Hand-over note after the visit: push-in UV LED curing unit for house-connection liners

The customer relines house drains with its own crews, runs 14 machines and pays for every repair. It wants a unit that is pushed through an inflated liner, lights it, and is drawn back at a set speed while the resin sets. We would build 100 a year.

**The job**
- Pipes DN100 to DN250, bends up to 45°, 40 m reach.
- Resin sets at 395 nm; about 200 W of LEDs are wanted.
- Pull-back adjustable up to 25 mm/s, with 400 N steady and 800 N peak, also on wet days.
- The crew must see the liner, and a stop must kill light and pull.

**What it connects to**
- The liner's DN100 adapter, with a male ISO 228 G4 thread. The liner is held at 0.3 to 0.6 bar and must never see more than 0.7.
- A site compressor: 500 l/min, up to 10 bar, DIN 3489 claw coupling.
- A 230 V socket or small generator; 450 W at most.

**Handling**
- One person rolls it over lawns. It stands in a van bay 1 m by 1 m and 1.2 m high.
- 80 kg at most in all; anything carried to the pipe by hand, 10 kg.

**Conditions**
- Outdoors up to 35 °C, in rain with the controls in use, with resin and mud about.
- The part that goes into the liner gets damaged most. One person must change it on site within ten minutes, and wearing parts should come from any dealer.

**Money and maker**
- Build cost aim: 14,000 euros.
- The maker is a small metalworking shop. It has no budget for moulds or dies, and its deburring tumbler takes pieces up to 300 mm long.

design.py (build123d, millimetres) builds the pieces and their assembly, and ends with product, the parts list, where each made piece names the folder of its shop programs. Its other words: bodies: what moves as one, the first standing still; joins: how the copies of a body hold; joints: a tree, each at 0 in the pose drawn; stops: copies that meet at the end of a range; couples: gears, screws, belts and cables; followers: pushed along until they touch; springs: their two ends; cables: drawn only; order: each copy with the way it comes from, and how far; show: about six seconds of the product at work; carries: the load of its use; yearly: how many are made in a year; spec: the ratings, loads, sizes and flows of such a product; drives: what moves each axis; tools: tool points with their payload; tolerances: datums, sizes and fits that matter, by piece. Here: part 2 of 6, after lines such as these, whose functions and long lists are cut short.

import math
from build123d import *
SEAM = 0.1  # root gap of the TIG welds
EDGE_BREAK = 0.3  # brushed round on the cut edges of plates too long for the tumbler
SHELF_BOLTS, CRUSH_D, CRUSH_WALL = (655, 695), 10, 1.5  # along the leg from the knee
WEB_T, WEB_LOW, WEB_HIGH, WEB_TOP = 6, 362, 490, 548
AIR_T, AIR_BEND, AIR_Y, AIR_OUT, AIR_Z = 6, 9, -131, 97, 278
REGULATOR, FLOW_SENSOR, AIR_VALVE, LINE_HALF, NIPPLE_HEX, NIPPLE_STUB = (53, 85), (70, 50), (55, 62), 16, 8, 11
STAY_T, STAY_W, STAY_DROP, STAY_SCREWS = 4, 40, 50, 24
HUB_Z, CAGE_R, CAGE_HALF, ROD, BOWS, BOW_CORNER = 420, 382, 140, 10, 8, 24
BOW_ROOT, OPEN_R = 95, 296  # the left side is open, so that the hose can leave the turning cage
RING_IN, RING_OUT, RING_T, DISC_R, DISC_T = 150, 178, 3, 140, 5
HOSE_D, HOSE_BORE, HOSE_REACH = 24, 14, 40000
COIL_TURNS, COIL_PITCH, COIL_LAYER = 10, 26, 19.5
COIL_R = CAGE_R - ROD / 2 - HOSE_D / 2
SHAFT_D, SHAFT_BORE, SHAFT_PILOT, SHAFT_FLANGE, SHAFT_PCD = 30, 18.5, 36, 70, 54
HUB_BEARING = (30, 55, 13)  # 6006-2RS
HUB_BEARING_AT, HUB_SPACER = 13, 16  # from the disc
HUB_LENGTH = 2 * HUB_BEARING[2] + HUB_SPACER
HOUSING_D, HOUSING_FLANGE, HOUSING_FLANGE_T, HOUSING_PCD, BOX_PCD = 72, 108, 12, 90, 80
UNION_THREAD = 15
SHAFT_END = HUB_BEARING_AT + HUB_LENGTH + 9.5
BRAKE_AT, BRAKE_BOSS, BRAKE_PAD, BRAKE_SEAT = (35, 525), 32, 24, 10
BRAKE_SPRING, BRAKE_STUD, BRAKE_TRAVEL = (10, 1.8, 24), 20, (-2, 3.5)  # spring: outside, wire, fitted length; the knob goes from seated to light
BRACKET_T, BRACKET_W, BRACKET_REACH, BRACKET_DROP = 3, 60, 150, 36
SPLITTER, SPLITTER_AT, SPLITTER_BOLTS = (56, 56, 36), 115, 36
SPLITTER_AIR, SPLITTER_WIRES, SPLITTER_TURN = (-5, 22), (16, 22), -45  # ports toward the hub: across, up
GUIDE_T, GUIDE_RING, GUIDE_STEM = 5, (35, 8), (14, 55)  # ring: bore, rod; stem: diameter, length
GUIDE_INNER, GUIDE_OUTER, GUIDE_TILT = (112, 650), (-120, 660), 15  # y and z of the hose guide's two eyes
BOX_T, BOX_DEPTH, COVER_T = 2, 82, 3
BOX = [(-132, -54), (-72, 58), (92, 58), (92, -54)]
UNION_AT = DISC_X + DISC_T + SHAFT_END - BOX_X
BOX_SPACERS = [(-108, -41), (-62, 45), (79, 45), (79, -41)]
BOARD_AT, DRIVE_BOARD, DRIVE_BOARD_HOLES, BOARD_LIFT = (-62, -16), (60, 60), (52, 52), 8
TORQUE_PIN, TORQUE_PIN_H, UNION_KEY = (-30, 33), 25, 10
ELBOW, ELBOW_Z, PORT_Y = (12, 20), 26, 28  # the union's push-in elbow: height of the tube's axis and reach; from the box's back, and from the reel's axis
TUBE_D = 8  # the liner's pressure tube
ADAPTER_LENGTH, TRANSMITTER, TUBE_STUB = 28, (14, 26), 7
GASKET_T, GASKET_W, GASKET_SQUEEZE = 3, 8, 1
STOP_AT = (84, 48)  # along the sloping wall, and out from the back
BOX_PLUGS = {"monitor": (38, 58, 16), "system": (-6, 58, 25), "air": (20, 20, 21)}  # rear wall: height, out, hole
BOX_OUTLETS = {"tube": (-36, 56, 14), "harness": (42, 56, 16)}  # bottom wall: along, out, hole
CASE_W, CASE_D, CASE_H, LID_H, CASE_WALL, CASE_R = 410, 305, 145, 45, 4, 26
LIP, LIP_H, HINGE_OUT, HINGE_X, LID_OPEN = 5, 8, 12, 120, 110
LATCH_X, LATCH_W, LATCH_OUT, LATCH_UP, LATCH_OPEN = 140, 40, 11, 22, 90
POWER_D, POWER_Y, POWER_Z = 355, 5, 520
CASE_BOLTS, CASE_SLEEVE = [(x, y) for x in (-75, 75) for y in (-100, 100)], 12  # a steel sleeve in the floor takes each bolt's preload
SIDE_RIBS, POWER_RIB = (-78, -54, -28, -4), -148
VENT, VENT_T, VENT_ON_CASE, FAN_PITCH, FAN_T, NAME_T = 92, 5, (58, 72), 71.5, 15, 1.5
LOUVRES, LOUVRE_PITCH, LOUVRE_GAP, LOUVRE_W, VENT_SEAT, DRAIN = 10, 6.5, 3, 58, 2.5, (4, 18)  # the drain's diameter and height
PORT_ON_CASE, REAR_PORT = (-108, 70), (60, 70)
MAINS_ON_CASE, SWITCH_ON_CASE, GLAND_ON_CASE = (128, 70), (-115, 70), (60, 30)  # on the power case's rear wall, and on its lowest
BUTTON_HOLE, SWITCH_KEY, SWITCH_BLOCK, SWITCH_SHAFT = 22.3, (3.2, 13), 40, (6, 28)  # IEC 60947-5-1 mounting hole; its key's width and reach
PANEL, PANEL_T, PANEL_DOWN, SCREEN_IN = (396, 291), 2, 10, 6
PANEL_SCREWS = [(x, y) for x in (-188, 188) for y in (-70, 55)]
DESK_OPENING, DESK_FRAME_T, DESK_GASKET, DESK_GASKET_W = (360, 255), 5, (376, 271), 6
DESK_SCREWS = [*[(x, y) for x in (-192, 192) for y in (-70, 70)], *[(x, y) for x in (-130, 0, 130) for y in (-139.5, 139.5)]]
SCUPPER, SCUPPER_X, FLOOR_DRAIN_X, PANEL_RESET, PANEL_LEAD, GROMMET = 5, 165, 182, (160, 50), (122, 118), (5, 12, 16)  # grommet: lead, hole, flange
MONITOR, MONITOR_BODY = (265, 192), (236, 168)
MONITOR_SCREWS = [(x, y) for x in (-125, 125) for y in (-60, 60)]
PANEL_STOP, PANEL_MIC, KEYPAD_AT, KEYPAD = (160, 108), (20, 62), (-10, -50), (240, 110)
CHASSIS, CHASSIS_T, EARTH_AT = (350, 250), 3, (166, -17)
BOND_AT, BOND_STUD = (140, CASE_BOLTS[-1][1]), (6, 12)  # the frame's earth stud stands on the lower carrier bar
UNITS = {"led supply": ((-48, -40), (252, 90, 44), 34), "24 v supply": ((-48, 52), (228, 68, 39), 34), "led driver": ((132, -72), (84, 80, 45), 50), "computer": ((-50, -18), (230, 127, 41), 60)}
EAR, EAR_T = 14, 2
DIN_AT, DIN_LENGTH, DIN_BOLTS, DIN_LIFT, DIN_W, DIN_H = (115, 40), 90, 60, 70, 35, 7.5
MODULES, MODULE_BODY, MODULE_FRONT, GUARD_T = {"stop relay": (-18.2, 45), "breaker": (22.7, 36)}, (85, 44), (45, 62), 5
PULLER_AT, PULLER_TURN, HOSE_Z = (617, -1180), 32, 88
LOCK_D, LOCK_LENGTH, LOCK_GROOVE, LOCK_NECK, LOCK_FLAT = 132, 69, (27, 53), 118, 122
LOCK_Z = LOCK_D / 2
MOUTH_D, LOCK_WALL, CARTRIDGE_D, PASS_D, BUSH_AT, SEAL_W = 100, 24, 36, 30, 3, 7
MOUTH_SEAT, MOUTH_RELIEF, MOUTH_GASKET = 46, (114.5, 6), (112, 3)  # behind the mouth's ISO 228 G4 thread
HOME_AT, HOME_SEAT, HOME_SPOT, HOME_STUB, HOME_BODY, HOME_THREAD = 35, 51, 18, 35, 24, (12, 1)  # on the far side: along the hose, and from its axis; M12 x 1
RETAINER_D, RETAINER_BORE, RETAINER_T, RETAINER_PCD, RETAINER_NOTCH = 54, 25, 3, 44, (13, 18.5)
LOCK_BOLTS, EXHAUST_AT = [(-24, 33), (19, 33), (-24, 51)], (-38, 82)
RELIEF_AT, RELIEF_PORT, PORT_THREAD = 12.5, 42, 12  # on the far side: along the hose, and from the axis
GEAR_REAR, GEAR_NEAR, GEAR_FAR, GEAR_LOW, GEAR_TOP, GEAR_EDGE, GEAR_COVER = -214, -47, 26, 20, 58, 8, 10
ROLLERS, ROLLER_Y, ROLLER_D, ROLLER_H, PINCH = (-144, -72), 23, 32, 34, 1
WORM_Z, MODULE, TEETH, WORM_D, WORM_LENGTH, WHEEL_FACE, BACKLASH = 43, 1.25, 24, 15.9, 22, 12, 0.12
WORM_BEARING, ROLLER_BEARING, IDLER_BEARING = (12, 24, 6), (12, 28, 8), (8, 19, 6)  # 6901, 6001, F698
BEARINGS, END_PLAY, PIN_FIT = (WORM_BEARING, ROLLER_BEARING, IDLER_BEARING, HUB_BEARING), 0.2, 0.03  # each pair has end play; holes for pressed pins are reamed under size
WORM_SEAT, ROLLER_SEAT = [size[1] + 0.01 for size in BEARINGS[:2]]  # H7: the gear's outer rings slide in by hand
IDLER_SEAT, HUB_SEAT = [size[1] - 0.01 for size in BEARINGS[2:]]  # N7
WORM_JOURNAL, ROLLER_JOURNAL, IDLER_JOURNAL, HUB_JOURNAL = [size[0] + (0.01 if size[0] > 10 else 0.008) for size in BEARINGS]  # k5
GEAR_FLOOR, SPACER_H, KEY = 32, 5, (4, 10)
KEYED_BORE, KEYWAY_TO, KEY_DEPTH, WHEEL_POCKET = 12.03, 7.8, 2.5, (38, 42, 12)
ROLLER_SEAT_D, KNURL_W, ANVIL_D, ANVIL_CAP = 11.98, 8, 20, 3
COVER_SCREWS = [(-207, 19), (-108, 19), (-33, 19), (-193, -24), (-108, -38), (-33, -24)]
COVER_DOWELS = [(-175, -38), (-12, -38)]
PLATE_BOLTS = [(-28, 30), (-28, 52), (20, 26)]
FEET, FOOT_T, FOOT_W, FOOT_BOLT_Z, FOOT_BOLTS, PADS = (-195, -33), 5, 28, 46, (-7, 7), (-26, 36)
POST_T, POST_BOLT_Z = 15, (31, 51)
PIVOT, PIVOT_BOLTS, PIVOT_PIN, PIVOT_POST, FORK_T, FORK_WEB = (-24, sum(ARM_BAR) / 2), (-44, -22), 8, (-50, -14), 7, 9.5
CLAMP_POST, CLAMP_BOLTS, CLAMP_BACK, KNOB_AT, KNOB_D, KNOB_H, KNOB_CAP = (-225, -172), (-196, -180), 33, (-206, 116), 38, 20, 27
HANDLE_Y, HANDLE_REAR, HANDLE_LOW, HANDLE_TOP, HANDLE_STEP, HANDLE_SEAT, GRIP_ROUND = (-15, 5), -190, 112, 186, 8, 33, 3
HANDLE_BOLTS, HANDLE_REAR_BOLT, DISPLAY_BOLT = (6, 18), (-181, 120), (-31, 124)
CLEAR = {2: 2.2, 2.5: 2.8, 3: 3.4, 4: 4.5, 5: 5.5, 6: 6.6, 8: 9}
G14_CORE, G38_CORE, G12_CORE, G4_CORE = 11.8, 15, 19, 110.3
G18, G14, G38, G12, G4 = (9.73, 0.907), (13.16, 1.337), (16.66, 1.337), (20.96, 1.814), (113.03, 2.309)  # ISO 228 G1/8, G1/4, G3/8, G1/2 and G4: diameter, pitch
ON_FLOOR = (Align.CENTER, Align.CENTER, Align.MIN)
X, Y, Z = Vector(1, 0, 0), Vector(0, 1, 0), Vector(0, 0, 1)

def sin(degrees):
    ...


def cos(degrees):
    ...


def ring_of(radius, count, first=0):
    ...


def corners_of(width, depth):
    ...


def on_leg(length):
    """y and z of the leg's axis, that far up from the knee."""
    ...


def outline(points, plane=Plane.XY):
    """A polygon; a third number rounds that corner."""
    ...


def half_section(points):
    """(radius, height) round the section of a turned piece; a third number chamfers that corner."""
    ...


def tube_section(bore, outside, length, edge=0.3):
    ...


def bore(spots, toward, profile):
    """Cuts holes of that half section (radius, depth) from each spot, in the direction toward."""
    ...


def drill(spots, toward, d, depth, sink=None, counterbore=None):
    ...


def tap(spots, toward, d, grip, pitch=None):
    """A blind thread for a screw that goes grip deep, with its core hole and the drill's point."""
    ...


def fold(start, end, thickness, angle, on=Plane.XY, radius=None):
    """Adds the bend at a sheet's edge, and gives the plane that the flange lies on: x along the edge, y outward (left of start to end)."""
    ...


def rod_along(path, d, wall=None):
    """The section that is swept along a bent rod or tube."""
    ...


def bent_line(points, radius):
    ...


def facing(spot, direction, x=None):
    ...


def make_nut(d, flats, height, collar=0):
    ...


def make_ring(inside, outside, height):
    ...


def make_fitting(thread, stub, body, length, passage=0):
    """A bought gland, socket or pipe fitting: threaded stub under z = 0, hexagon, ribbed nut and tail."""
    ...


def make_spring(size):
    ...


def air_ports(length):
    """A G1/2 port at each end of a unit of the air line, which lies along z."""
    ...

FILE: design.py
def make_air_valve():
    """Shut when dead; its coil points inward, toward -x"""
    length, reach = AIR_VALVE
    with BuildPart() as valve:
        with BuildSketch():
            RectangleRounded(2 * LINE_HALF, 2 * LINE_HALF, 5)
        extrude(amount=length)
        with Locations(facing((-LINE_HALF, 0, length / 2), -X, Z)):
            Cylinder(7, reach - LINE_HALF, align=ON_FLOOR)
            with Locations((0, 0, 6)):
                Box(30, 30, reach - LINE_HALF - 10, align=ON_FLOOR)
        air_ports(length)
    return valve.part


def make_double_nipple():
    """G1/2 at both ends; z = 0 is one face of its hexagon"""
    with BuildPart() as nipple:
        with Locations((0, 0, -NIPPLE_STUB)):
            add(make_ring(14, G12[0], NIPPLE_HEX + 2 * NIPPLE_STUB))
        add(make_nut(14, 24, NIPPLE_HEX))
    return nipple.part


STAY_OUT = AIR_T + AIR_OUT


def make_air_stay():
    """Welded to the left rail, it carries the air line's free end; x runs outward from the rail's face"""
    half, inner, outer = STAY_W / 2, 2 * STAY_T, STAY_OUT + LINE_HALF
    with BuildPart() as stay:
        extrude(outline([(inner, -half), (outer, -half, 6), (outer, half, 6), (inner, half)]), STAY_T)
        with Locations(*[(STAY_OUT, way * STAY_SCREWS / 2) for way in (-1, 1)]):
            Hole(CLEAR[4] / 2 + 0.25)
        wall = fold((inner, -half), (inner, half), STAY_T, -90)
        extrude(outline([(0, 0), (STAY_W, 0), (STAY_W, STAY_DROP, 4), (0, STAY_DROP, 4)], wall), STAY_T)
    return stay.part


def make_claw_coupling():
    """DIN 3489 claw coupling, 42 between the claws, on a G1/2 stub."""
    with BuildPart() as claw:
        revolve(half_section([(7.5, -12), (G12[0] / 2, -12, 1), (G12[0] / 2, 0), (14, 0), (14, 10), (21, 16), (21, 26, 1), (10, 26), (10, 22), (7.5, 22)]), Axis.Z)
        for side in (-1, 1):
            extrude(outline([(side * y, z) for y, z in ((18, 16), (28, 18), (32, 26), (32, 38), (18, 38), (18, 33), (24, 33), (24, 26), (18, 26))], Plane.YZ), 9, both=True)
    return claw.part


# ================================================================ reel; z of its pieces is the trolley's x
def make_bow():
    path = bent_line([(BOW_ROOT, 0, CAGE_HALF), (CAGE_R, 0, CAGE_HALF), (CAGE_R, 0, -CAGE_HALF), (OPEN_R + ROD / 2 + SEAM, 0, -CAGE_HALF)], BOW_CORNER)
    with BuildPart() as bow:
        sweep(rod_along(path, ROD), path)
    return bow.part


def make_open_ring():
    """Ties the bows' free ends"""
    with BuildPart() as ring:
        Torus(OPEN_R, ROD / 2)
    return ring.part


def make_flat_ring():
    with BuildPart() as ring:
        Cylinder(RING_OUT, RING_T, align=ON_FLOOR)
        Hole(RING_IN)
        fillet(ring.edges().filter_by(Plane.XY), EDGE_BREAK)
    return ring.part


def make_hub_disc():
    with BuildPart() as disc:
        Cylinder(DISC_R, DISC_T, align=ON_FLOOR)
        Hole(SHAFT_PILOT / 2 + 0.15)
        with PolarLocations(SHAFT_PCD / 2, 4, 45):
            Hole(CLEAR[6] / 2)
    return disc.part


def make_coil():
    """The hose that is wound up springs outward against the bows; its turns are drawn as rings"""
    outer, first = COIL_R, -(COIL_TURNS - 1) * COIL_PITCH / 2
    turns = [(outer - layer * COIL_LAYER, first + (k + layer / 2) * COIL_PITCH) for layer in (0, 1) for k in range(COIL_TURNS - layer)]
    turns += [(outer - 2 * COIL_LAYER, -first), (outer - 2 * COIL_LAYER - HOSE_D + 1, -first)]
    with BuildPart() as coil:
        with BuildSketch(Plane.XZ):
            with Locations(*turns):
                Circle(HOSE_D / 2)
            with Locations((outer - COIL_LAYER / 2, 0)):  # the turns' bores and the gaps between them are drawn as one room
                Rectangle(COIL_LAYER + 2, -2 * first)
                Rectangle(COIL_LAYER - 3, -2 * first - COIL_PITCH, mode=Mode.SUBTRACT)
        revolve(axis=Axis.Z)
    return coil.part


EYE_R = GUIDE_RING[0] / 2 + GUIDE_RING[1]


def make_guide_plate():
    """Shares the left shelf bolts. Its inner eye takes the hose off the coil and lays it back; the outer one leads it past the turning cage"""
    (inner_y, inner_z), (outer_y, outer_z), (top_y, top_z) = GUIDE_INNER, GUIDE_OUTER, on_leg(SHELF_BOLTS[1])
    edge = outer_z + EYE_R + SEAM
    with BuildPart() as plate:
        extrude(outline([(outer_y - 14, edge, 4), (outer_y + 40, edge, 30), (55, edge - 20, 30), (inner_y - 14, inner_z - 14, 10), (inner_y + 15, inner_z - 14, 10), (top_y + 14, top_z + 13, 10), (outer_y - 14, edge + 22, 6)]), GUIDE_T)
        with Locations(GUIDE_INNER, *[on_leg(s) for s in SHELF_BOLTS]):
            Hole(CLEAR[6] / 2)
    return plate.part


def make_guide_stem():
    """Holds the inner eye inside the cage"""
    d, length = GUIDE_STEM
    with BuildPart() as stem:
        revolve(half_section([(0, 0), (d / 2, 0, 0.5), (d / 2, length, 2), (0, length)]), Axis.Z)
        tap([(0, 0, 0)], Z, 6, 11)
    return stem.part


def make_guide_ring():
    with BuildPart() as ring:
        Torus(sum(GUIDE_RING) / 2, GUIDE_RING[1] / 2)
    return ring.part


def make_reel_shaft():
    """z = 0 is the hub disc's outer face; air tube and conductors pass through it"""
    seat, nut, r = HUB_BEARING_AT, HUB_BEARING_AT + HUB_LENGTH, SHAFT_D / 2
    with BuildPart() as shaft:
        revolve(half_section([(SHAFT_BORE / 2, 0.5 - DISC_T, 0.5), (SHAFT_PILOT / 2, 0.5 - DISC_T, 0.5), (SHAFT_PILOT / 2, 0), (SHAFT_FLANGE / 2, 0, 0.5), (SHAFT_FLANGE / 2, 9, 0.5), (18, 9), (18, seat),
                              (HUB_JOURNAL / 2, seat), (HUB_JOURNAL / 2, nut - 3), (r - 1.2, nut - 3), (r - 1.2, nut), (r, nut), (r, SHAFT_END, 1), (10, SHAFT_END), (10, SHAFT_END - UNION_THREAD), (SHAFT_BORE / 2, SHAFT_END - UNION_THREAD)]), Axis.Z)  # M30 x 1.5 outside, M20 x 1.5 inside
        drill([(x, y, 0) for x, y in ring_of(SHAFT_PCD / 2, 4, 45)], Z, 6, 9)  # M6
    return shaft.part


def make_bearing_housing():
    """Both seats are one bore; z = 0 is the face that the switch box closes"""
    seat, low = HUB_SEAT / 2, -HUB_LENGTH
    with BuildPart() as housing:
        revolve(half_section([(seat, 0, 0.5), (seat, low), (24.5, low), (24.5, low - 3), (HOUSING_D / 2, low - 3, 1), (HOUSING_D / 2, -HOUSING_FLANGE_T),
                              (HOUSING_FLANGE / 2, -HOUSING_FLANGE_T, 0.5), (HOUSING_FLANGE / 2, 0, 0.5)]), Axis.Z)
        drill([(x, y, 0) for x, y in ring_of(HOUSING_PCD / 2, 4, 45)], -Z, CLEAR[6], HOUSING_FLANGE_T, counterbore=(11, 6.5))
        drill([(x, y, 0) for x, y in ring_of(BOX_PCD / 2, 4)], -Z, 5, HOUSING_FLANGE_T)  # M5
    return housing.part


def make_outer_spacer():
    with BuildPart() as spacer:
        revolve(tube_section(49, HUB_BEARING[1] - 0.2, HUB_SPACER), Axis.Z)
    return spacer.part


def make_inner_spacer():
    with BuildPart() as spacer:
        revolve(tube_section(SHAFT_D + 0.2, 36, HUB_SPACER), Axis.Z)
    return spacer.part


def make_slotted_nut():
    """KMK 6, which locks itself on the thread with its own screw"""
    with BuildPart() as nut:
        revolve(half_section([(SHAFT_D / 2, 0), (18.5, 0), (22.5, 2), (22.5, 9), (SHAFT_D / 2, 9)]), Axis.Z)
        with PolarLocations(22.5, 4):
            Box(4, 5, 9, align=ON_FLOOR, mode=Mode.SUBTRACT)
    return nut.part


def make_brake_boss():
    """Welded into the hub web, whose inner face is z = 0; it guides the pad"""
    with BuildPart() as boss:
        revolve(half_section([(6, WEB_T + 9), (10, WEB_T + 9, 0.5), (10, 0), (12, 0), (12, -BRAKE_BOSS, 0.5), (8, -BRAKE_BOSS, 0.5), (8, -4), (6, -4)]), Axis.Z)  # M12
    return boss.part


def make_brake_pad():
    """z = 0 rubs on the hub disc, with 4 N m as drawn and 5.6 with the knob seated; the spring sits in its back"""
    with BuildPart() as pad:
        revolve(half_section([(0, 0), (7.85, 0, 0.5), (7.85, BRAKE_PAD, 0.5), (5.5, BRAKE_PAD), (5.5, BRAKE_SEAT), (0, BRAKE_SEAT)]), Axis.Z)
    return pad.part


def make_brake_spring():
    return make_spring(BRAKE_SPRING)


def make_splitter_bracket():
    """Its foot shares the hub's two lower screws; z points into the cage."""
    half, edge = BRACKET_W / 2, -BRACKET_DROP + BRACKET_T
    with BuildPart() as bracket:
        extrude(outline([(-half, edge), (half, edge), (half, -8, 5), (13, -8, 3), (9, -19, 4), (-9, -19, 4), (-13, -8, 3), (-half, -8, 5)]), BRACKET_T)
        with Locations(*ring_of(SHAFT_PCD / 2, 4, 45)[2:]):
            Hole(CLEAR[6] / 2)
        arm = fold((half, edge), (-half, edge), BRACKET_T, 90)
        extrude(outline([(0, 0), (BRACKET_W, 0), (BRACKET_W - 8, BRACKET_REACH - 2 * BRACKET_T, 8), (8, BRACKET_REACH - 2 * BRACKET_T, 8)], arm), BRACKET_T)
        drill([(-12, -BRACKET_DROP, SPLITTER_AT + way * SPLITTER_BOLTS / 2) for way in (-1, 1)], -Y, CLEAR[5], BRACKET_T)
    return bracket.part


def make_splitter():
    """Joins air and conductors in the hose: x runs toward the hub, the hose leaves toward -y"""
    length, width, height = SPLITTER
    with BuildPart() as block:
        with BuildSketch():
            RectangleRounded(length, width, 3)
        extrude(amount=height)
        bore([(0, -width / 2, height / 2)], Y, [(G12[0] / 2, 0), (G12[0] / 2, 14), (G12_CORE / 2, 14), (G12_CORE / 2, 49), (0, 52.5)])  # G1/2
        bore([(length / 2, *SPLITTER_AIR)], -X, [(G14[0] / 2, 0), (G14[0] / 2, 11), (G14_CORE / 2, 11), (G14_CORE / 2, length / 2), (0, length / 2)])  # G1/4
        bore([(length / 2, *SPLITTER_WIRES)], -X, [(6, 0), (6, 11), (5.25, 11), (5.25, length / 2), (0, length / 2)])  # M12 x 1.5
        bore([(-length / 2, 0, height / 2)], X, [(G38[0] / 2, 0), (G38[0] / 2, PORT_THREAD), (G38_CORE / 2, PORT_THREAD), (G38_CORE / 2, length / 2), (0, length / 2)])  # G3/8
        tap([(way * SPLITTER_BOLTS / 2, 12, 0) for way in (-1, 1)], Z, 5, 7)
    return block.part


def make_union_rotor():
    """Rotary union with slip ring and turn counter: the part that a hexagon key screws into the reel shaft, straight from the box's open front"""
    with BuildPart() as rotor:
        revolve(half_section([(0, -12), (10, -12, 1), (10, 0), (13.5, 0), (13.5, 7), (12, 7), (12, 62, 0.5), (0, 62)]), Axis.Z)
        with BuildSketch(Plane.XY.offset(62)):
            RegularPolygon(UNION_KEY / 2, 6, major_radius=False)
        extrude(amount=-8, mode=Mode.SUBTRACT)
    return rotor.part


def make_union_stator():
    """A thin tether keeps it from turning, and gives with the shaft's run-out"""
    reach, angle = math.hypot(*TORQUE_PIN), math.degrees(math.atan2(TORQUE_PIN[1], TORQUE_PIN[0]))
    with BuildPart() as stator:
        revolve(half_section([(12.05, 7.1), (25, 7.1, 1), (25, 62, 2), (12.05, 62)]), Axis.Z)
        with Locations(facing((0, PORT_Y, ELBOW_Z - UNION_AT), -Y)):  # air port
            Cylinder(8.5, 8, align=ON_FLOOR)
        drill([(0, PORT_Y, ELBOW_Z - UNION_AT)], -Y, G14[0], 10)
        with BuildSketch(Plane.XY.offset(TORQUE_PIN_H - UNION_AT).rotated((0, 0, angle))):
            with Locations((reach - 8, 0)):
                Rectangle(28, 12)
            with Locations((reach, 0)):
                Circle(CLEAR[4] / 2, mode=Mode.SUBTRACT)
        extrude(amount=1)
    return stator.part


# ================================================================ switch box; x and y are the trolley's y and z from the reel's axis
SLOPE = (Vector(*BOX[1]) - Vector(*BOX[0])).normalized()
STOP_SPOT, STOP_WAY = Vector(*BOX[0]) + SLOPE * STOP_AT[0] + Z * STOP_AT[1], Z.cross(SLOPE)


def make_switch_box():
    """Three walls fold up from the back, and the sloping one from the top wall; every seam and corner relief is then TIG welded tight and dressed."""
    inset, relief, turn = 2 * BOX_T, 1.5, X.get_angle(SLOPE)
    low, high, rear, top = BOX[0][1] + inset, BOX[1][1] - inset, BOX[2][0] - inset, BOX_DEPTH - GASKET_T + GASKET_SQUEEZE - inset
    on_slope = lambda y: BOX[0][0] + (y - BOX[0][1]) * SLOPE.X / SLOPE.Y
    knee, over = inset * math.tan(math.radians(turn / 2)), BOX_T + relief - 0.2
    run = math.dist(BOX[0], BOX[1]) - knee - inset
    with BuildPart() as box:
        extrude(outline([(on_slope(low), low), (on_slope(high), high), (rear, high), (rear, low)]), BOX_T)
        for start, end, before, after in (((rear - relief, low), (on_slope(low) + relief, low), over, 3), ((rear, high - relief), (rear, low + relief), over, over), ((BOX[1][0] + knee, high), (rear - relief, high), 0, over)):
            wall, length = fold(start, end, BOX_T, 90), math.dist(start, end)
            # above the corner reliefs the walls nearly meet
            extrude(outline([(0, 0), (length, 0), (length, 2), (length + after, 4), (length + after, top), (-before, top), *[(-before, 4), (0, 2)] * (before > 0)], wall), BOX_T)
        slope, drop = fold((0, inset), (0, top), BOX_T, turn, on=wall), inset + BOX_T - 0.5
        extrude(outline([(0, 0), (top - inset, 0), (top - inset, run), (-2, run), (-drop, run - 4), (-drop, 6), (0, 2)], slope), BOX_T)
        drill([(0, 0, 0)], Z, 49, BOX_T)
        drill([(x, y, 0) for x, y in ring_of(BOX_PCD / 2, 4)], Z, CLEAR[5], BOX_T)
        drill([(x, y, 0) for x, y in BOX_SPACERS], Z, 4, BOX_T)
        drill([(*TORQUE_PIN, 0)], Z, 7.1, BOX_T)
        drill([(BOARD_AT[0] + x, BOARD_AT[1] + y, 0) for x, y in corners_of(*DRIVE_BOARD_HOLES)], Z, 4.2, BOX_T)
        drill([STOP_SPOT + STOP_WAY], -STOP_WAY, BUTTON_HOLE, BOX_T + 2)
        for height, out, d in BOX_PLUGS.values():
            drill([(BOX[2][0], height, out)], -X, d + 0.3, BOX_T)
        for along, out, d in BOX_OUTLETS.values():
            drill([(along, BOX[0][1], out)], Y, d + 0.3, BOX_T)
    return box.part


def make_box_cover():
    with BuildPart() as cover:
        with BuildSketch() as plate:
            add(outline(BOX))
            offset(amount=2, kind=Kind.INTERSECTION)
            fillet(plate.vertices(), 6)
            with Locations(*BOX_SPACERS):
                Circle(CLEAR[4] / 2, mode=Mode.SUBTRACT)
        extrude(amount=COVER_T)
    return cover.part


def make_box_gasket():
    """Closed-cell EPDM foam, stuck to the cover; the walls' edges press a third of it in"""
    with BuildPart() as gasket:
        with BuildSketch() as frame:
            add(outline(BOX))
            offset(amount=2, kind=Kind.INTERSECTION)
            fillet(frame.vertices(), 6)
            add(offset(outline(BOX), 2 - GASKET_W, kind=Kind.INTERSECTION, mode=Mode.PRIVATE), mode=Mode.SUBTRACT)
        extrude(amount=GASKET_T)
    return gasket.part


def make_drive_board():
    """Motor bridge, inputs for encoders, home switch and air sensors, outputs for air valve and LED driver, and RS-485; it is lacquered against damp"""
    with BuildPart() as board:
        with BuildSketch():
            Rectangle(*DRIVE_BOARD)
            with Locations(*corners_of(*DRIVE_BOARD_HOLES)):
                Circle(1.6, mode=Mode.SUBTRACT)
        extrude(amount=1.6)
    return board.part


def make_inlet_adapter():
    """Female G1/2 to push-in 8; it is the inlet fitting's lock nut"""
    with BuildPart() as adapter:
        with BuildSketch():
            RegularPolygon(12, 6, major_radius=False)
        extrude(amount=16)
        Cylinder(7, ADAPTER_LENGTH, align=ON_FLOOR)
        drill([(0, 0, 0)], Z, 8, ADAPTER_LENGTH, counterbore=(G12[0], 12))
    return adapter.part


def make_tube_coupling():
    """Bulkhead coupling for the pressure tube, with a G1/8 port in its stub."""
    with BuildPart() as coupling:
        add(make_fitting(14, TUBE_STUB, 21, 46, TUBE_D))
        drill([(0, 0, -TUBE_STUB)], Z, G18[0], TUBE_STUB)
    return coupling.part


def make_transmitter():
    """Reads the liner's pressure at the tube's end; its G1/8 stub lies under z = 0"""
    d, length = TRANSMITTER
    with BuildPart() as transmitter:
        revolve(half_section([(0, -6), (G18[0] / 2, -6, 0.5), (G18[0] / 2, 0), (d / 2 - 0.5, 0), (d / 2 - 0.5, length, 1), (0, length)]), Axis.Z)
        with BuildSketch():
            RegularPolygon(d / 2, 6, major_radius=False)
        extrude(amount=6)
        drill([(0, 0, -6)], Z, 3, 6)
    return transmitter.part


def make_elbow():
    """Swivelling push-in elbow on a G1/4 stub; the tube leaves toward +x"""
    height, reach = ELBOW
    with BuildPart() as elbow:
        revolve(half_section([(0, -8), (G14[0] / 2, -8, 0.6), (G14[0] / 2, 0), (6, 0), (6, height + 7.5, 1), (0, height + 7.5)]), Axis.Z)
        with BuildSketch():
            RegularPolygon(7.5, 6, major_radius=False, rotation=30)
        extrude(amount=4)
        with Locations(facing((-2, 0, height), X)):
            Cylinder(7, reach + 2, align=ON_FLOOR)
        drill([(reach, 0, height)], -X, 8, reach + 2)
        drill([(0, 0, -8)], Z, 7, height + 8)
    return elbow.part


def make_stop_button():
    with BuildPart() as button:
        revolve(half_section([(0, -14), (11, -14, 0.6), (11, 1), (14, 1), (14, 10), (11, 12), (11, 16), (16, 17), (16, 23), (13, 27), (7, 29), (0, 29.5)]), Axis.Z)
    return button.part


def make_contact_block():
    """It screws on a button's stem"""
    with BuildPart() as block:
        Cylinder(15, 12, align=ON_FLOOR)
        with Locations((0, 0, 12)):
            Box(28, 22, 24, align=ON_FLOOR)
        drill([(0, 0, 0)], Z, 22, 13)
    return block.part


def make_reset_button():
    """Flush, so that the lid shuts over it"""
    with BuildPart() as button:
        revolve(half_section([(0, -14), (11, -14, 0.6), (11, 0), (14.5, 0), (14.5, 9, 1), (11.5, 9), (11.5, 8), (0, 8)]), Axis.Z)
    return button.part


def make_main_switch():
    """Front plate; a key on its stem lies in the hole's notch, toward +x"""
    with BuildPart() as switch:
        with BuildSketch():
            RectangleRounded(48, 48, 4)
        extrude(amount=7)
        revolve(half_section([(0, -16), (11, -16, 0.6), (11, 0), (0, 0)]), Axis.Z)
        Box(SWITCH_KEY[1] - 0.2, SWITCH_KEY[0] - 0.2, CASE_WALL - 1, align=(Align.MIN, Align.CENTER, Align.MAX))
        Hole(SWITCH_SHAFT[0] / 2 + 0.1)
    return switch.part


def make_switch_knob():
    """It stands at on; its shaft turns the cams in the block"""
    r, length = SWITCH_SHAFT[0] / 2, SWITCH_SHAFT[1]
    with BuildPart() as knob:
        revolve(half_section([(0, -length), (r, -length, 0.5), (r, 7), (18, 7), (18, 14, 1), (0, 14)]), Axis.Z)
        with BuildSketch(Plane.XY.offset(14)):
            SlotOverall(34, 9)
        extrude(amount=14)
    return knob.part


def make_switch_block():
    """The main switch's two poles; its ring screws on the stem"""
    with BuildPart() as block:
        Cylinder(15, 10, align=ON_FLOOR)
        with Locations((0, 0, 10)):
            Box(36, 36, SWITCH_BLOCK - 10, align=ON_FLOOR)
        drill([(0, 0, 0)], Z, SWITCH_SHAFT[0] + 0.05, SWITCH_SHAFT[1] - CASE_WALL + 1, counterbore=(22, 13))
    return block.part


# ================================================================ cases; the latches are toward -y, z = 0 is the floor's underside
HINGE_AT = (CASE_D / 2 + HINGE_OUT, CASE_H)
LATCH_RIBS = [side * (LATCH_X + way * (LATCH_W / 2 + 3.3)) for side in (-1, 1) for way in (-1, 1)]


PANEL_SEAT = CASE_H - PANEL_DOWN


def case_shell(depth, ribs):
    """A bought polypropylene case, with its openings for vents and bolts."""
    front, back, knuckle = -depth / 2, depth / 2, (depth / 2 + HINGE_OUT, CASE_H)
    # the open lid's back wall rests on the hinge lugs
    stop = lambda out, along: (knuckle[0] - out * cos(LID_OPEN) + along * sin(LID_OPEN), CASE_H + out * sin(LID_OPEN) + along * cos(LID_OPEN))
    with BuildPart() as case:
        with BuildSketch():
            RectangleRounded(CASE_W, depth, CASE_R)
        extrude(amount=CASE_H)
        fillet(case.edges().group_by(Axis.Z)[0], 16)
        with BuildSketch(Plane.XY.offset(CASE_H - LIP_H)):
            RectangleRounded(CASE_W + 2 * LIP, depth + 2 * LIP, CASE_R + LIP)
        extrude(amount=LIP_H)
        for x in LATCH_RIBS:
            extrude(outline([(front + 18, 0), (front - 4, 4, 12), (front - 15, 40, 30), (front - 15, CASE_H), (front + 18, CASE_H)], Plane.YZ.offset(x)), 3, both=True)
        for y in ribs:
            extrude(outline([(-CASE_W / 2 + 14, 0), (CASE_W / 2 - 14, 0), (CASE_W / 2 + LIP, 10, 10), (CASE_W / 2 + LIP, CASE_H - 1), (-CASE_W / 2 - LIP, CASE_H - 1), (-CASE_W / 2 - LIP, 10, 10)], Plane.XZ.offset(-y)), 2.5, both=True)
        for x in (side * HINGE_X + way * 22 for side in (-1, 1) for way in (-1, 1)):
            with BuildSketch(Plane.YZ.offset(x)):
                add(outline([(back - 14, 0), (back + 14, 6, 8), (back + 14, 100), stop(4, 28), stop(HINGE_OUT, 28), stop(HINGE_OUT, 13), stop(4, 11), knuckle, (back - 14, CASE_H)]))
                with Locations(knuckle):
                    Circle(6)
                    Circle(2, mode=Mode.SUBTRACT)
            extrude(amount=6, both=True)
        for x in (-101, -75, 75, 101):  # lugs of the carrying handle
            extrude(outline([(front + 2, 52), (front - 22, 58, 6), (front - 22, 84, 6), (front + 2, 92)], Plane.YZ.offset(x)), 4, both=True)
        for x in (-54, -34, 34, 54):  # ribs over the handle
            extrude(outline([(front + 2, 58), (front - 6, 62), (front - 6, 88), (front + 2, 96)], Plane.YZ.offset(x)), 2, both=True)
        with BuildSketch(Plane.XZ.offset(-front)):  # purge valve
            with Locations((0, 76)):
                Circle(13)
        extrude(amount=11)
        with BuildSketch(Plane.XY.offset(CASE_WALL)):
            RectangleRounded(CASE_W - 2 * CASE_WALL, depth - 2 * CASE_WALL, CASE_R - CASE_WALL)
        room = extrude(amount=CASE_H, mode=Mode.PRIVATE)
        add(room.solid().fillet(12, room.edges().group_by(Axis.Z)[0]), mode=Mode.SUBTRACT)
        drill([(x, y, 0) for x, y in CASE_BOLTS], Z, CASE_SLEEVE + 0.2, CASE_WALL)
        for side in (-1, 1):
            drill([(side * CASE_W / 2, *VENT_ON_CASE)], X * -side, 72, CASE_WALL)
            drill([(side * CASE_W / 2, VENT_ON_CASE[0] + y, VENT_ON_CASE[1] + z) for y, z in corners_of(FAN_PITCH, FAN_PITCH)], X * -side, CLEAR[4], CASE_WALL)
    return case.part


def make_power_case():
    """It hangs with +y down and +x to the trolley's rear."""
    side, back, (y, z) = CASE_W / 2, POWER_D / 2, SWITCH_ON_CASE
    with BuildPart() as case:
        add(case_shell(POWER_D, (*SIDE_RIBS, POWER_RIB)))
        with Locations(*[(math.copysign(side - 13, a), b, PANEL_SEAT - 14) for a, b in PANEL_SCREWS]):  # ledges with inserts for the guard panel
            Box(22, 14, 14, align=ON_FLOOR)
        drill([(a, b, PANEL_SEAT) for a, b in PANEL_SCREWS], -Z, 4, 10)
        drill([(-side, *PORT_ON_CASE)], X, 25.3, CASE_WALL)
        drill([(side, *MAINS_ON_CASE)], -X, 25.3, CASE_WALL)
        drill([(side, y, z)], -X, BUTTON_HOLE, CASE_WALL)
        with Locations((side, y, z)):
            Box(CASE_WALL, SWITCH_KEY[1], SWITCH_KEY[0], align=(Align.MAX, Align.MIN, Align.CENTER), mode=Mode.SUBTRACT)
        drill([(GLAND_ON_CASE[0], back, GLAND_ON_CASE[1])], -Y, 16.3, CASE_WALL)
        drill([(0, back, DRAIN[1])], -Y, DRAIN[0], CASE_WALL)  # the lowest wall drains
        drill([(*BOND_AT, 0)], Z, CLEAR[6], CASE_WALL)
    return case.part


def desk_gasket_outline(play=0):
    with BuildSketch() as band:
        RectangleRounded(*[size + 2 * play for size in DESK_GASKET], 14 + play)
        RectangleRounded(*[size - 2 * (DESK_GASKET_W + play) for size in DESK_GASKET], 14 - DESK_GASKET_W - play, mode=Mode.SUBTRACT)
    return band.sketch


GROOVE_FLOOR_Z = PANEL_SEAT - GASKET_T + GASKET_SQUEEZE


def make_monitor_case():
    """Rain on the control panel runs over the sealed frame to two scuppers in the rear wall; the floor drains too"""
    with BuildPart() as case:
        add(case_shell(CASE_D, SIDE_RIBS))
        with BuildSketch(Plane.XY.offset(PANEL_SEAT)):
            RectangleRounded(CASE_W - CASE_WALL, CASE_D - CASE_WALL, CASE_R - CASE_WALL / 2)
            RectangleRounded(*DESK_OPENING, 6, mode=Mode.SUBTRACT)
        extrude(amount=-DESK_FRAME_T)
        with Locations(*[(x, y, PANEL_SEAT - 14) for x, y in DESK_SCREWS]):  # bosses with inserts
            Cylinder(5, 12, align=ON_FLOOR)
        extrude(Pos(0, 0, GROOVE_FLOOR_Z) * desk_gasket_outline(0.5), GASKET_T, mode=Mode.SUBTRACT)
        drill([(x, y, PANEL_SEAT) for x, y in DESK_SCREWS], -Z, 4, 10)
        drill([(side * SCUPPER_X, CASE_D / 2 + LIP, PANEL_SEAT + 1) for side in (-1, 1)], -Y, SCUPPER, LIP + CASE_WALL + 3)
        drill([(side * FLOOR_DRAIN_X, 0, 0) for side in (-1, 1)], Z, SCUPPER, CASE_WALL)
        drill([(REAR_PORT[0], CASE_D / 2, REAR_PORT[1])], -Y, 16.3, CASE_WALL)
    return case.part


def make_panel_gasket():
    """Closed-cell EPDM foam, laid in the frame's groove; the control panel presses a third of it in"""
    with BuildPart() as gasket:
        extrude(desk_gasket_outline(), GASKET_T)
    return gasket.part


def make_bond_stud():
    """ISO 13918 IT weld stud, tapped M4"""
    d, length = BOND_STUD
    with BuildPart() as stud:
        Cylinder(d / 2, length, align=ON_FLOOR)
        drill([(0, 0, length)], -Z, 4, 8)
    return stud.part


def make_case_handle(depth):
    """Folded down against the front wall."""
    with BuildPart() as handle:
        with BuildSketch(Plane.XZ.offset(depth / 2 + 3)):
            add(outline([(-97, 82, 6), (-97, 24, 14), (97, 24, 14), (97, 82, 6), (79, 82, 6), (79, 50, 5), (-79, 50, 5), (-79, 82, 6)]))
        extrude(amount=17)
        with Locations((0, -depth / 2 - 20, 37)):
            Box(150, 5, 5, mode=Mode.SUBTRACT)
    return handle.part


def make_case_lid(depth):
    """Drawn shut: z = 0 is its rim."""
    front, knuckle = -depth / 2, depth / 2 + HINGE_OUT
    with BuildPart() as lid:
        with BuildSketch():
            RectangleRounded(CASE_W, depth, CASE_R)
        extrude(amount=LID_H)
        fillet(lid.edges().group_by(Axis.Z)[-1], 12)
        with BuildSketch():
            RectangleRounded(CASE_W + 2 * LIP, depth + 2 * LIP, CASE_R + LIP)
        extrude(amount=LIP_H)
        for x in LATCH_RIBS:
            extrude(outline([(front - 17, 0), (depth / 2 - 14, 0), (depth / 2 - 14, LID_H + 4, 4), (front - 2, LID_H + 4, 12), (front - 17, 30, 10)], Plane.YZ.offset(x)), 3, both=True)
        for x in (-HINGE_X, HINGE_X):
            with BuildSketch(Plane.YZ.offset(x)):
                add(outline([(depth / 2 - 2, 0), (knuckle, 0), (knuckle, 6), (depth / 2 - 2, 16)]))
                with Locations((knuckle, 0)):
                    Circle(6)
                    Circle(2.1, mode=Mode.SUBTRACT)
            extrude(amount=15.7, both=True)
        with BuildSketch():
            RectangleRounded(CASE_W - 2 * CASE_WALL, depth - 2 * CASE_WALL, CASE_R - CASE_WALL)
        room = extrude(amount=LID_H - CASE_WALL, mode=Mode.PRIVATE)
        add(room.solid().fillet(8, room.edges().group_by(Axis.Z)[-1]), mode=Mode.SUBTRACT)
        seat = SCREEN_IN + PANEL_T
        with Locations(*[(x, y, seat) for x, y in PANEL_SCREWS]):  # bosses with inserts for the screen's panel
            Cylinder(6, LID_H - seat - 2, align=ON_FLOOR)
        drill([(x, y, seat) for x, y in PANEL_SCREWS], Z, 4, 10)
        for x in (-LATCH_X, LATCH_X):  # the latch's pin
            with Locations((x, front - LATCH_OUT, LATCH_UP)):
                Cylinder(2, LATCH_W + 4, rotation=(0, 90, 0))
    return lid.part


def make_latch():
    """Drawn shut about its pin; the barb snaps under the shell's lip, and the heel stops it when open."""
    face, catch = LATCH_OUT - LIP, -LATCH_UP - LIP_H
    with BuildPart() as latch:
        with BuildSketch(Plane.YZ):
            add(outline([(0, LATCH_OUT), (-6, LATCH_OUT), (-5, -25), (-2, -40), (-6, -48), (-3, -50), (face - 2, -38), (face + 0.7, catch - 1), (face + 0.7, catch), (face, catch), (face, 0), (0, face)]))
            Circle(2.1, mode=Mode.SUBTRACT)
        extrude(amount=LATCH_W / 2, both=True)
    return latch.part


def make_vent_plate():
    """A bought filter louvre with its mat and gasket; the slats shed water outward and toward -y, which is down."""
    with BuildPart() as plate:
        with BuildSketch():
            RectangleRounded(VENT, VENT, 4)
        extrude(amount=VENT_T)
        chamfer(plate.edges().group_by(Axis.Z)[-1], 1.5)
        with BuildSketch(Plane.YZ):
            with Locations((0, VENT_T / 2)):
                with GridLocations(LOUVRE_PITCH, 0, LOUVRES, 1):
                    Rectangle(LOUVRE_GAP, 3 * VENT_T, rotation=45)
        extrude(amount=LOUVRE_W / 2, both=True, mode=Mode.SUBTRACT)
        drill([(x, y, VENT_T) for x, y in corners_of(FAN_PITCH, FAN_PITCH)], -Z, CLEAR[4], VENT_T, counterbore=(8.2, VENT_T - VENT_SEAT))
    return plate.part


def make_name_plate():
    with BuildPart() as plate:
        with BuildSketch():
            RectangleRounded(116, 24, 2)
        extrude(amount=NAME_T)
    return plate.part


def make_fan():
    """80 mm fan"""
    with BuildPart() as fan:
        with BuildSketch():
            RectangleRounded(80, 80, 4)
            Circle(38, mode=Mode.SUBTRACT)
            Circle(16)
            with PolarLocations(27, 7):
                Rectangle(26, 2, rotation=20)
            with Locations(*corners_of(FAN_PITCH, FAN_PITCH)):
                Circle(CLEAR[4] / 2, mode=Mode.SUBTRACT)
        extrude(amount=FAN_T)
    return fan.part

def ears_of(*units):
    return [(UNITS[unit][0][0] + x, UNITS[unit][0][1] + y) for unit in units for x, y in corners_of(UNITS[unit][1][0] - EAR, UNITS[unit][2])]


POWER_EARS, DIN_FEET = ears_of("led supply", "24 v supply", "led driver"), [(DIN_AT[0] + way * DIN_BOLTS / 2, DIN_AT[1]) for way in (-1, 1)]


def make_chassis():
    """Lies on the floor of each case, with clinch studs in the holes that this case needs"""
    with BuildPart() as chassis:
        with BuildSketch():
            RectangleRounded(*CHASSIS, 12)
            with Locations(*CASE_BOLTS):
                Circle(CLEAR[6] / 2, mode=Mode.SUBTRACT)
            with Locations(EARTH_AT, *DIN_FEET, *ears_of(*UNITS)):
                Circle(4 / 2, mode=Mode.SUBTRACT)
            with Locations(BOND_AT):
                Circle(CLEAR[8] / 2, mode=Mode.SUBTRACT)
        extrude(amount=CHASSIS_T)
    return chassis.part


def make_unit(name):
    """A bought electrical unit with a flange and terminals at each end"""
    _, (length, width, height), pitch = UNITS[name]
    with BuildPart() as unit:
        Box(length - 2 * EAR, width, height, align=ON_FLOOR)
        with BuildSketch():
            Rectangle(length, width)
            with Locations(*corners_of(length - EAR, pitch)):
                Circle(CLEAR[4] / 2, mode=Mode.SUBTRACT)
        extrude(amount=EAR_T)
        with Locations(*[(way * (length / 2 - EAR), 0, height) for way in (-1, 1)]):
            Box(16, width, 16, mode=Mode.SUBTRACT)
    return unit.part


def mirrored(half):
    return half + [(-a, b) for a, b in half[::-1]]


def make_din_rail():
    """EN 60715 TH 35-7.5, along x"""
    with BuildPart() as rail:
        extrude(outline(mirrored([(13.5, 0), (13.5, DIN_H - 1), (DIN_W / 2, DIN_H - 1), (DIN_W / 2, DIN_H), (12.5, DIN_H), (12.5, 1)]), Plane.YZ), DIN_LENGTH / 2, both=True)
        with Locations(*[(way * DIN_BOLTS / 2, 0) for way in (-1, 1)]):
            Hole(CLEAR[4] / 2)
    return rail.part


def make_module(name):
    """DIN 43880 housing, which snaps on the rail; z = 0 is the rail's top"""
    (body, shoulder), (front, top), edge = MODULE_BODY, MODULE_FRONT, DIN_W / 2
    with BuildPart() as module:
        extrude(outline(mirrored([(edge, 0), (edge, -1), (edge - 0.6, -1), (edge + 1, -4), (body / 2, -4), (body / 2, shoulder), (front / 2, shoulder), (front / 2, top)]), Plane.YZ), MODULES[name][1] / 2, both=True)
        with Locations((0, 0, top)):  # lever or lamps
            Box(14, 8, 6, align=ON_FLOOR)
    return module.part


def make_guard_panel():
    """Keeps fingers off the mains terminals; the breaker's and the relay's fronts stand through it"""
    (first, first_w), (last, last_w) = MODULES.values()
    with BuildPart() as guard:
        with BuildSketch():
            RectangleRounded(PANEL[0], PANEL[1] + POWER_D - CASE_D, CASE_R - 6)
            with Locations(*PANEL_SCREWS):
                Circle(CLEAR[4] / 2, mode=Mode.SUBTRACT)
            with Locations(DIN_AT):
                RectangleRounded(last - first + (first_w + last_w) / 2 + 3, MODULE_FRONT[0] + 3, 1, mode=Mode.SUBTRACT)
        extrude(amount=GUARD_T)
    return guard.part


def make_lead_grommet():
    """Grips the screen's lead and seals it in the control panel; z = 0 is the panel's underside"""
    lead, hole, flange = [d / 2 for d in GROMMET]
    with BuildPart() as grommet:
        revolve(half_section([(lead, -1.5), (flange, -1.5, 0.8), (flange, 0), (hole + 0.5, 0), (hole + 0.5, PANEL_T), (flange, PANEL_T), (flange, PANEL_T + 1.5, 0.8), (lead, PANEL_T + 3)]), Axis.Z)
    return grommet.part


def make_control_panel():
    with BuildPart() as panel:
        with BuildSketch():
            RectangleRounded(*PANEL, CASE_R - 6)
            with Locations(*DESK_SCREWS):
                Circle(CLEAR[4] / 2, mode=Mode.SUBTRACT)
            with Locations(PANEL_STOP, PANEL_RESET):
                Circle(BUTTON_HOLE / 2, mode=Mode.SUBTRACT)
            with Locations(PANEL_MIC):
                Circle(16.3 / 2, mode=Mode.SUBTRACT)
            with Locations(KEYPAD_AT):  # the keypad's tail; the keypad seals the slot
                SlotOverall(30, 8, mode=Mode.SUBTRACT)
            with Locations(PANEL_LEAD):  # the screen's lead
                Circle(GROMMET[1] / 2, mode=Mode.SUBTRACT)
        extrude(amount=PANEL_T)
    return panel.part


def make_screen_panel():
    """Its notch makes room for the stop button when the lid shuts."""
    x, y = PANEL[0] / 2, PANEL[1] / 2
    notch = (PANEL_STOP[0] - 24, PANEL_STOP[1] - 30)
    with BuildPart() as panel:
        with BuildSketch():
            add(outline([(-x, -y, 20), (x, -y, 20), (x, notch[1], 3), (*notch, 5), (notch[0], y, 3), (-x, y, 20)]))
            RectangleRounded(MONITOR_BODY[0] + 1, MONITOR_BODY[1] + 1, 3, mode=Mode.SUBTRACT)
            with Locations(*PANEL_SCREWS):
                Circle(CLEAR[4] / 2, mode=Mode.SUBTRACT)
            with Locations(*MONITOR_SCREWS):
                Circle(CLEAR[3] / 2, mode=Mode.SUBTRACT)
        extrude(amount=PANEL_T)
    return panel.part


def make_monitor():
    """The bezel lies under z = 0."""
    with BuildPart() as monitor:
        with BuildSketch():
            RectangleRounded(*MONITOR, 26)
        extrude(amount=-8)
        chamfer(monitor.edges().group_by(Axis.Z)[0], 2)
        with BuildSketch():
            RectangleRounded(*MONITOR_BODY, 3)
        extrude(amount=28)
        with BuildSketch(Plane.XY.offset(-8)):
            RectangleRounded(MONITOR[0] - 26, MONITOR[1] - 22, 16)
        extrude(amount=2, mode=Mode.SUBTRACT)
        drill([(x, y, 0) for x, y in MONITOR_SCREWS], -Z, 3, 5.5)
    return monitor.part


def make_pane(width, height, corner):
    with BuildPart() as pane:
        with BuildSketch():
            RectangleRounded(width, height, corner)
        extrude(amount=1)
    return pane.part


def make_keypad():
    """Membrane keys for feed, speed, light and recording"""
    with BuildPart() as keypad:
        with BuildSketch():
            RectangleRounded(*KEYPAD, 8)
        extrude(amount=1.5)
        with BuildSketch(Plane.XY.offset(1.5)):
            with GridLocations(36, 32, 6, 3):
                RectangleRounded(24, 20, 4)
        extrude(amount=1)
    return keypad.part


def make_mic_socket():
    with BuildPart() as socket:
        revolve(half_section([(0, -22), (8, -22, 0.6), (8, 0), (11, 0), (11, 3, 0.6), (5.05, 3), (5.05, -15), (0, -15)]), Axis.Z)
    return socket.part


def make_microphone():
    """On a short gooseneck; it is pulled out before the lid shuts."""
    head = Vector(-cos(35), 0, sin(35))
    path = bent_line([(0, 0, -15), (0, 0, 32), Vector(0, 0, 32) + head * 32], 14)
    with BuildPart() as microphone:
        sweep(rod_along(path, 10), path)
        with Locations((0, 0, 3)):
            Cylinder(9, 18, align=ON_FLOOR)
        with Locations(facing(path @ 1 - head * 2, head)):
            add(Solid.revolve(outline([(0, 0), (9, 0), (11, 8), (11, 36, 6), (0, 36)], Plane.XZ), 360, Axis.Z))
    return microphone.part


def make_elbow_plug():
    """M25 socket with its angled plug; the lead leaves toward +x."""
    with BuildPart() as plug:
        revolve(half_section([(0, -12), (12.5, -12, 0.6), (12.5, 0), (16, 0), (16, 4), (14, 4), (14, 42, 5), (0, 42)]), Axis.Z)
        with Locations(facing((0, 0, 28), X)):
            add(Solid.revolve(half_section([(0, 0), (12, 0), (12, 34), (13, 34), (13, 48), (9, 58), (0, 58)]), 360, Axis.Z))
    return plug.part


# ================================================================ retraction unit
def dowel_hole(d, depth):
    """The half section of a reamed blind hole."""
    return [(d / 2, 0), (d / 2, depth), (d / 2 - 0.1, depth), (d / 2 - 0.1, depth + 1), (0, depth + 1.7)]


def make_airlock():
    """z runs along the hose and x points down. The liner's DN100 adapter screws into the mouth's G4 thread, against a flat gasket; 0.7 bar push it with 700 N."""
    r, (a, b), depth = LOCK_D / 2, LOCK_GROOVE, (LOCK_D - LOCK_NECK) / 2
    groove_r, relief, thread_end = ((b - a) ** 2 / 4 + depth ** 2) / (2 * depth), MOUTH_RELIEF[0] / 2, MOUTH_SEAT + MOUTH_RELIEF[1]
    spot = lambda y, z, along: (LOCK_Z - z, y, along)
    with BuildPart() as lock:
        revolve(half_section([(0, 0), (r, 0, 1), (r, LOCK_LENGTH, 1.5), (G4[0] / 2, LOCK_LENGTH, 0.5), (G4[0] / 2, thread_end), (relief, thread_end), (relief, MOUTH_SEAT), (MOUTH_D / 2, MOUTH_SEAT, 0.5),
                              (MOUTH_D / 2, LOCK_WALL), (0, LOCK_WALL)]), Axis.Z)
        with Locations((0, 0, (a + b) / 2)):
            Torus(LOCK_NECK / 2 + groove_r, groove_r, mode=Mode.SUBTRACT)
        with Locations((LOCK_Z - LOCK_FLAT, 0, 0)):  # seat of the handle
            Box(r, LOCK_D, HANDLE_SEAT, align=(Align.MAX, Align.CENTER, Align.MIN), mode=Mode.SUBTRACT)
        drill([spot(0, HOSE_Z, LOCK_WALL)], -Z, PASS_D, LOCK_WALL, counterbore=(CARTRIDGE_D, LOCK_WALL - BUSH_AT))
        tap([spot(y, HOSE_Z + z, LOCK_WALL) for y, z in ring_of(RETAINER_PCD / 2, 4, 45)], -Z, 3, 7)
        drill([spot(y, z, 0) for y, z in LOCK_BOLTS], Z, CLEAR[6], LOCK_WALL)
        drill([spot(0, WORM_Z, 0)], Z, WORM_BEARING[1], 4 + END_PLAY)  # the bearing sleeve is the housing's pilot
        port = lambda depth: [(G38[0] / 2, 0), (G38[0] / 2, PORT_THREAD), (G38_CORE / 2, PORT_THREAD), (G38_CORE / 2, depth), (0, depth + 2.7)]  # G3/8
        bore([spot(*EXHAUST_AT, 0)], Z, port(LOCK_WALL))
        bore([(0, r, RELIEF_AT)], -Y, port(r - RELIEF_PORT + 6))
        drill([(0, RELIEF_PORT, LOCK_WALL)], -Z, 12, LOCK_WALL - RELIEF_AT)
        tap([spot(sum(HANDLE_Y) / 2, LOCK_FLAT, x) for x in HANDLE_BOLTS], X, 5, 10)
        drill([spot(r, HOSE_Z, HOME_AT)], -Y, HOME_THREAD[0], r - RETAINER_D / 2, counterbore=(HOME_SPOT, r - HOME_SEAT))  # the home switch
    return lock.part


def make_home_switch():
    """A flush type, blind to the retainer beside it. Its shoulder, at z = 0, sets its face 2 from the hose's steel ferrule, which it sees 8 before the seal retainer"""
    r = HOME_THREAD[0] / 2
    with BuildPart() as switch:
        revolve(half_section([(0, -HOME_STUB), (r, -HOME_STUB, 0.6), (r, 0), (8, 0), (8, 12), (r, 12), (r, HOME_BODY, 1), (0, HOME_BODY)]), Axis.Z)
        with BuildSketch(Plane.XY.offset(12)):
            RegularPolygon(7, 6, major_radius=False)
        extrude(amount=7)
    return switch.part


def make_guide_bush():
    """One half: the pair comes out, so that the hose's coupling can pass"""
    with BuildPart() as bush:
        revolve(tube_section(HOSE_D + 0.6, CARTRIDGE_D - 0.1, LOCK_WALL - BUSH_AT - SEAL_W, 0.8), Axis.Z)
        split(bisect_by=Plane.YZ.offset(0.1))
    return bush.part


def make_lip_seal():
    """Split rod seal, its lips toward the liner and squeezed 14%"""
    a, b = HOSE_D / 2, CARTRIDGE_D / 2
    with BuildPart() as seal:
        revolve(half_section([(a + 0.3, 0), (b, 0), (b + 0.4, SEAL_W - 0.8), (b - 1.2, SEAL_W), (b - 2.5, 3), (a + 2.5, 3), (a + 1.2, SEAL_W), (a - 0.6, SEAL_W - 0.8)]), Axis.Z)
    return seal.part


def make_seal_retainer():
    """One half: the pair holds the seal, and stops the hose's ferrule"""
    with BuildPart() as retainer:
        Cylinder(RETAINER_D / 2, RETAINER_T, align=ON_FLOOR)
        Hole(RETAINER_BORE / 2)
        with PolarLocations(RETAINER_PCD / 2, 4, 45):
            Hole(CLEAR[3] / 2)
        with Locations(*[(0, side * RETAINER_D / 2) for side in (-1, 1)]):  # it passes the home switch, once that is backed off
            Box(RETAINER_NOTCH[0], RETAINER_D - 2 * RETAINER_NOTCH[1], RETAINER_T, align=ON_FLOOR, mode=Mode.SUBTRACT)
        split(bisect_by=Plane.YZ.offset(0.25))
    return retainer.part


def make_exhaust_valve():
    """Brass throttle on a G3/8 stub, with a push-in socket for the pressure tube at its end; wide open it passes 500 l/min at 0.15 bar."""
    with BuildPart() as valve:
        revolve(half_section([(0, -9), (G38[0] / 2, -9, 0.8), (G38[0] / 2, 0), (8.5, 0), (8.5, 8), (9.5, 9), (9.5, 24), (7, 25), (7, 34, 1), (0, 34)]), Axis.Z)
        with BuildSketch():
            RegularPolygon(10, 6, major_radius=False, rotation=30)
        extrude(amount=6)
        with BuildSketch(Plane.XZ):
            with Locations((0, 16.5)):
                RegularPolygon(7, 12)
        extrude(amount=12)
        drill([(0, 0, -9)], Z, 10, 31)
        drill([(0, 0, 16.5)], Y, 10, 10)  # outlet
        drill([(0, 0, 34)], -Z, 3, 12, counterbore=(TUBE_D, 10))
    return valve.part


def make_relief_valve():
    """On the airlock it starts to open at 0.62 bar if the exhaust is shut; on the splitter at 4 bar if the nose is blocked, which stresses the quartz with 5.4 MPa"""
    with BuildPart() as valve:
        revolve(half_section([(0, -9), (G38[0] / 2, -9, 0.8), (G38[0] / 2, 0), (9, 0), (9, 26, 1.5), (0, 26)]), Axis.Z)
        with BuildSketch():
            RegularPolygon(10, 6, major_radius=False)
        extrude(amount=7)
        drill([(0, 0, -9)], Z, 10, 27)
        drill([(-9, 0, 13)], X, 8, 18)
    return valve.part


def make_gear_housing():
    """One reamed bore takes the worm, and a pocket each wheel; it is filled with grease."""
    with BuildPart() as housing:
        extrude(outline([(GEAR_NEAR, GEAR_LOW, GEAR_EDGE), (GEAR_FAR, GEAR_LOW, GEAR_EDGE), (GEAR_FAR, GEAR_TOP), (GEAR_NEAR, GEAR_TOP)], Plane.YZ), GEAR_REAR)
        drill([(GEAR_REAR, 0, WORM_Z)], X, WORM_SEAT, -GEAR_REAR)
        with BuildSketch(Plane.XY.offset(GEAR_FLOOR)):
            with Locations(*[(x, -ROLLER_Y) for x in ROLLERS]):
                RectangleRounded(*WHEEL_POCKET)
        extrude(amount=GEAR_TOP - GEAR_FLOOR, mode=Mode.SUBTRACT)
        # through the floor an anvil backs the inner ring while the shaft is pressed in, and a drift drives the shaft out
        drill([(x, -ROLLER_Y, GEAR_FLOOR) for x in ROLLERS], -Z, ANVIL_D, GEAR_FLOOR - GEAR_LOW, counterbore=(ROLLER_SEAT, ROLLER_BEARING[2]))
        tap([(x, y, GEAR_TOP) for x, y in COVER_SCREWS], -Z, 4, 10)
        bore([(x, y, GEAR_TOP) for x, y in COVER_DOWELS], -Z, dowel_hole(4 - PIN_FIT, 8))
        tap([(0, y, z) for y, z in LOCK_BOLTS], -X, 6, 11)
        tap([(GEAR_REAR, y, z) for y, z in PLATE_BOLTS], X, 4, 10)
        tap([(x, GEAR_FAR, z) for x in PIVOT_BOLTS + CLAMP_BOLTS for z in POST_BOLT_Z], -Y, 5, 10)
        tap([(x + dx, GEAR_NEAR, FOOT_BOLT_Z) for x in FEET for dx in FOOT_BOLTS], Y, 5, 11)
    return housing.part


def make_housing_cap():
    """Shuts an anvil hole"""
    with BuildPart() as cap:
        revolve(half_section([(0, 0), (ANVIL_D / 2 + 0.15, 0), (ANVIL_D / 2 + 0.15, ANVIL_CAP, 0.5), (0, ANVIL_CAP)]), Axis.Z)
    return cap.part
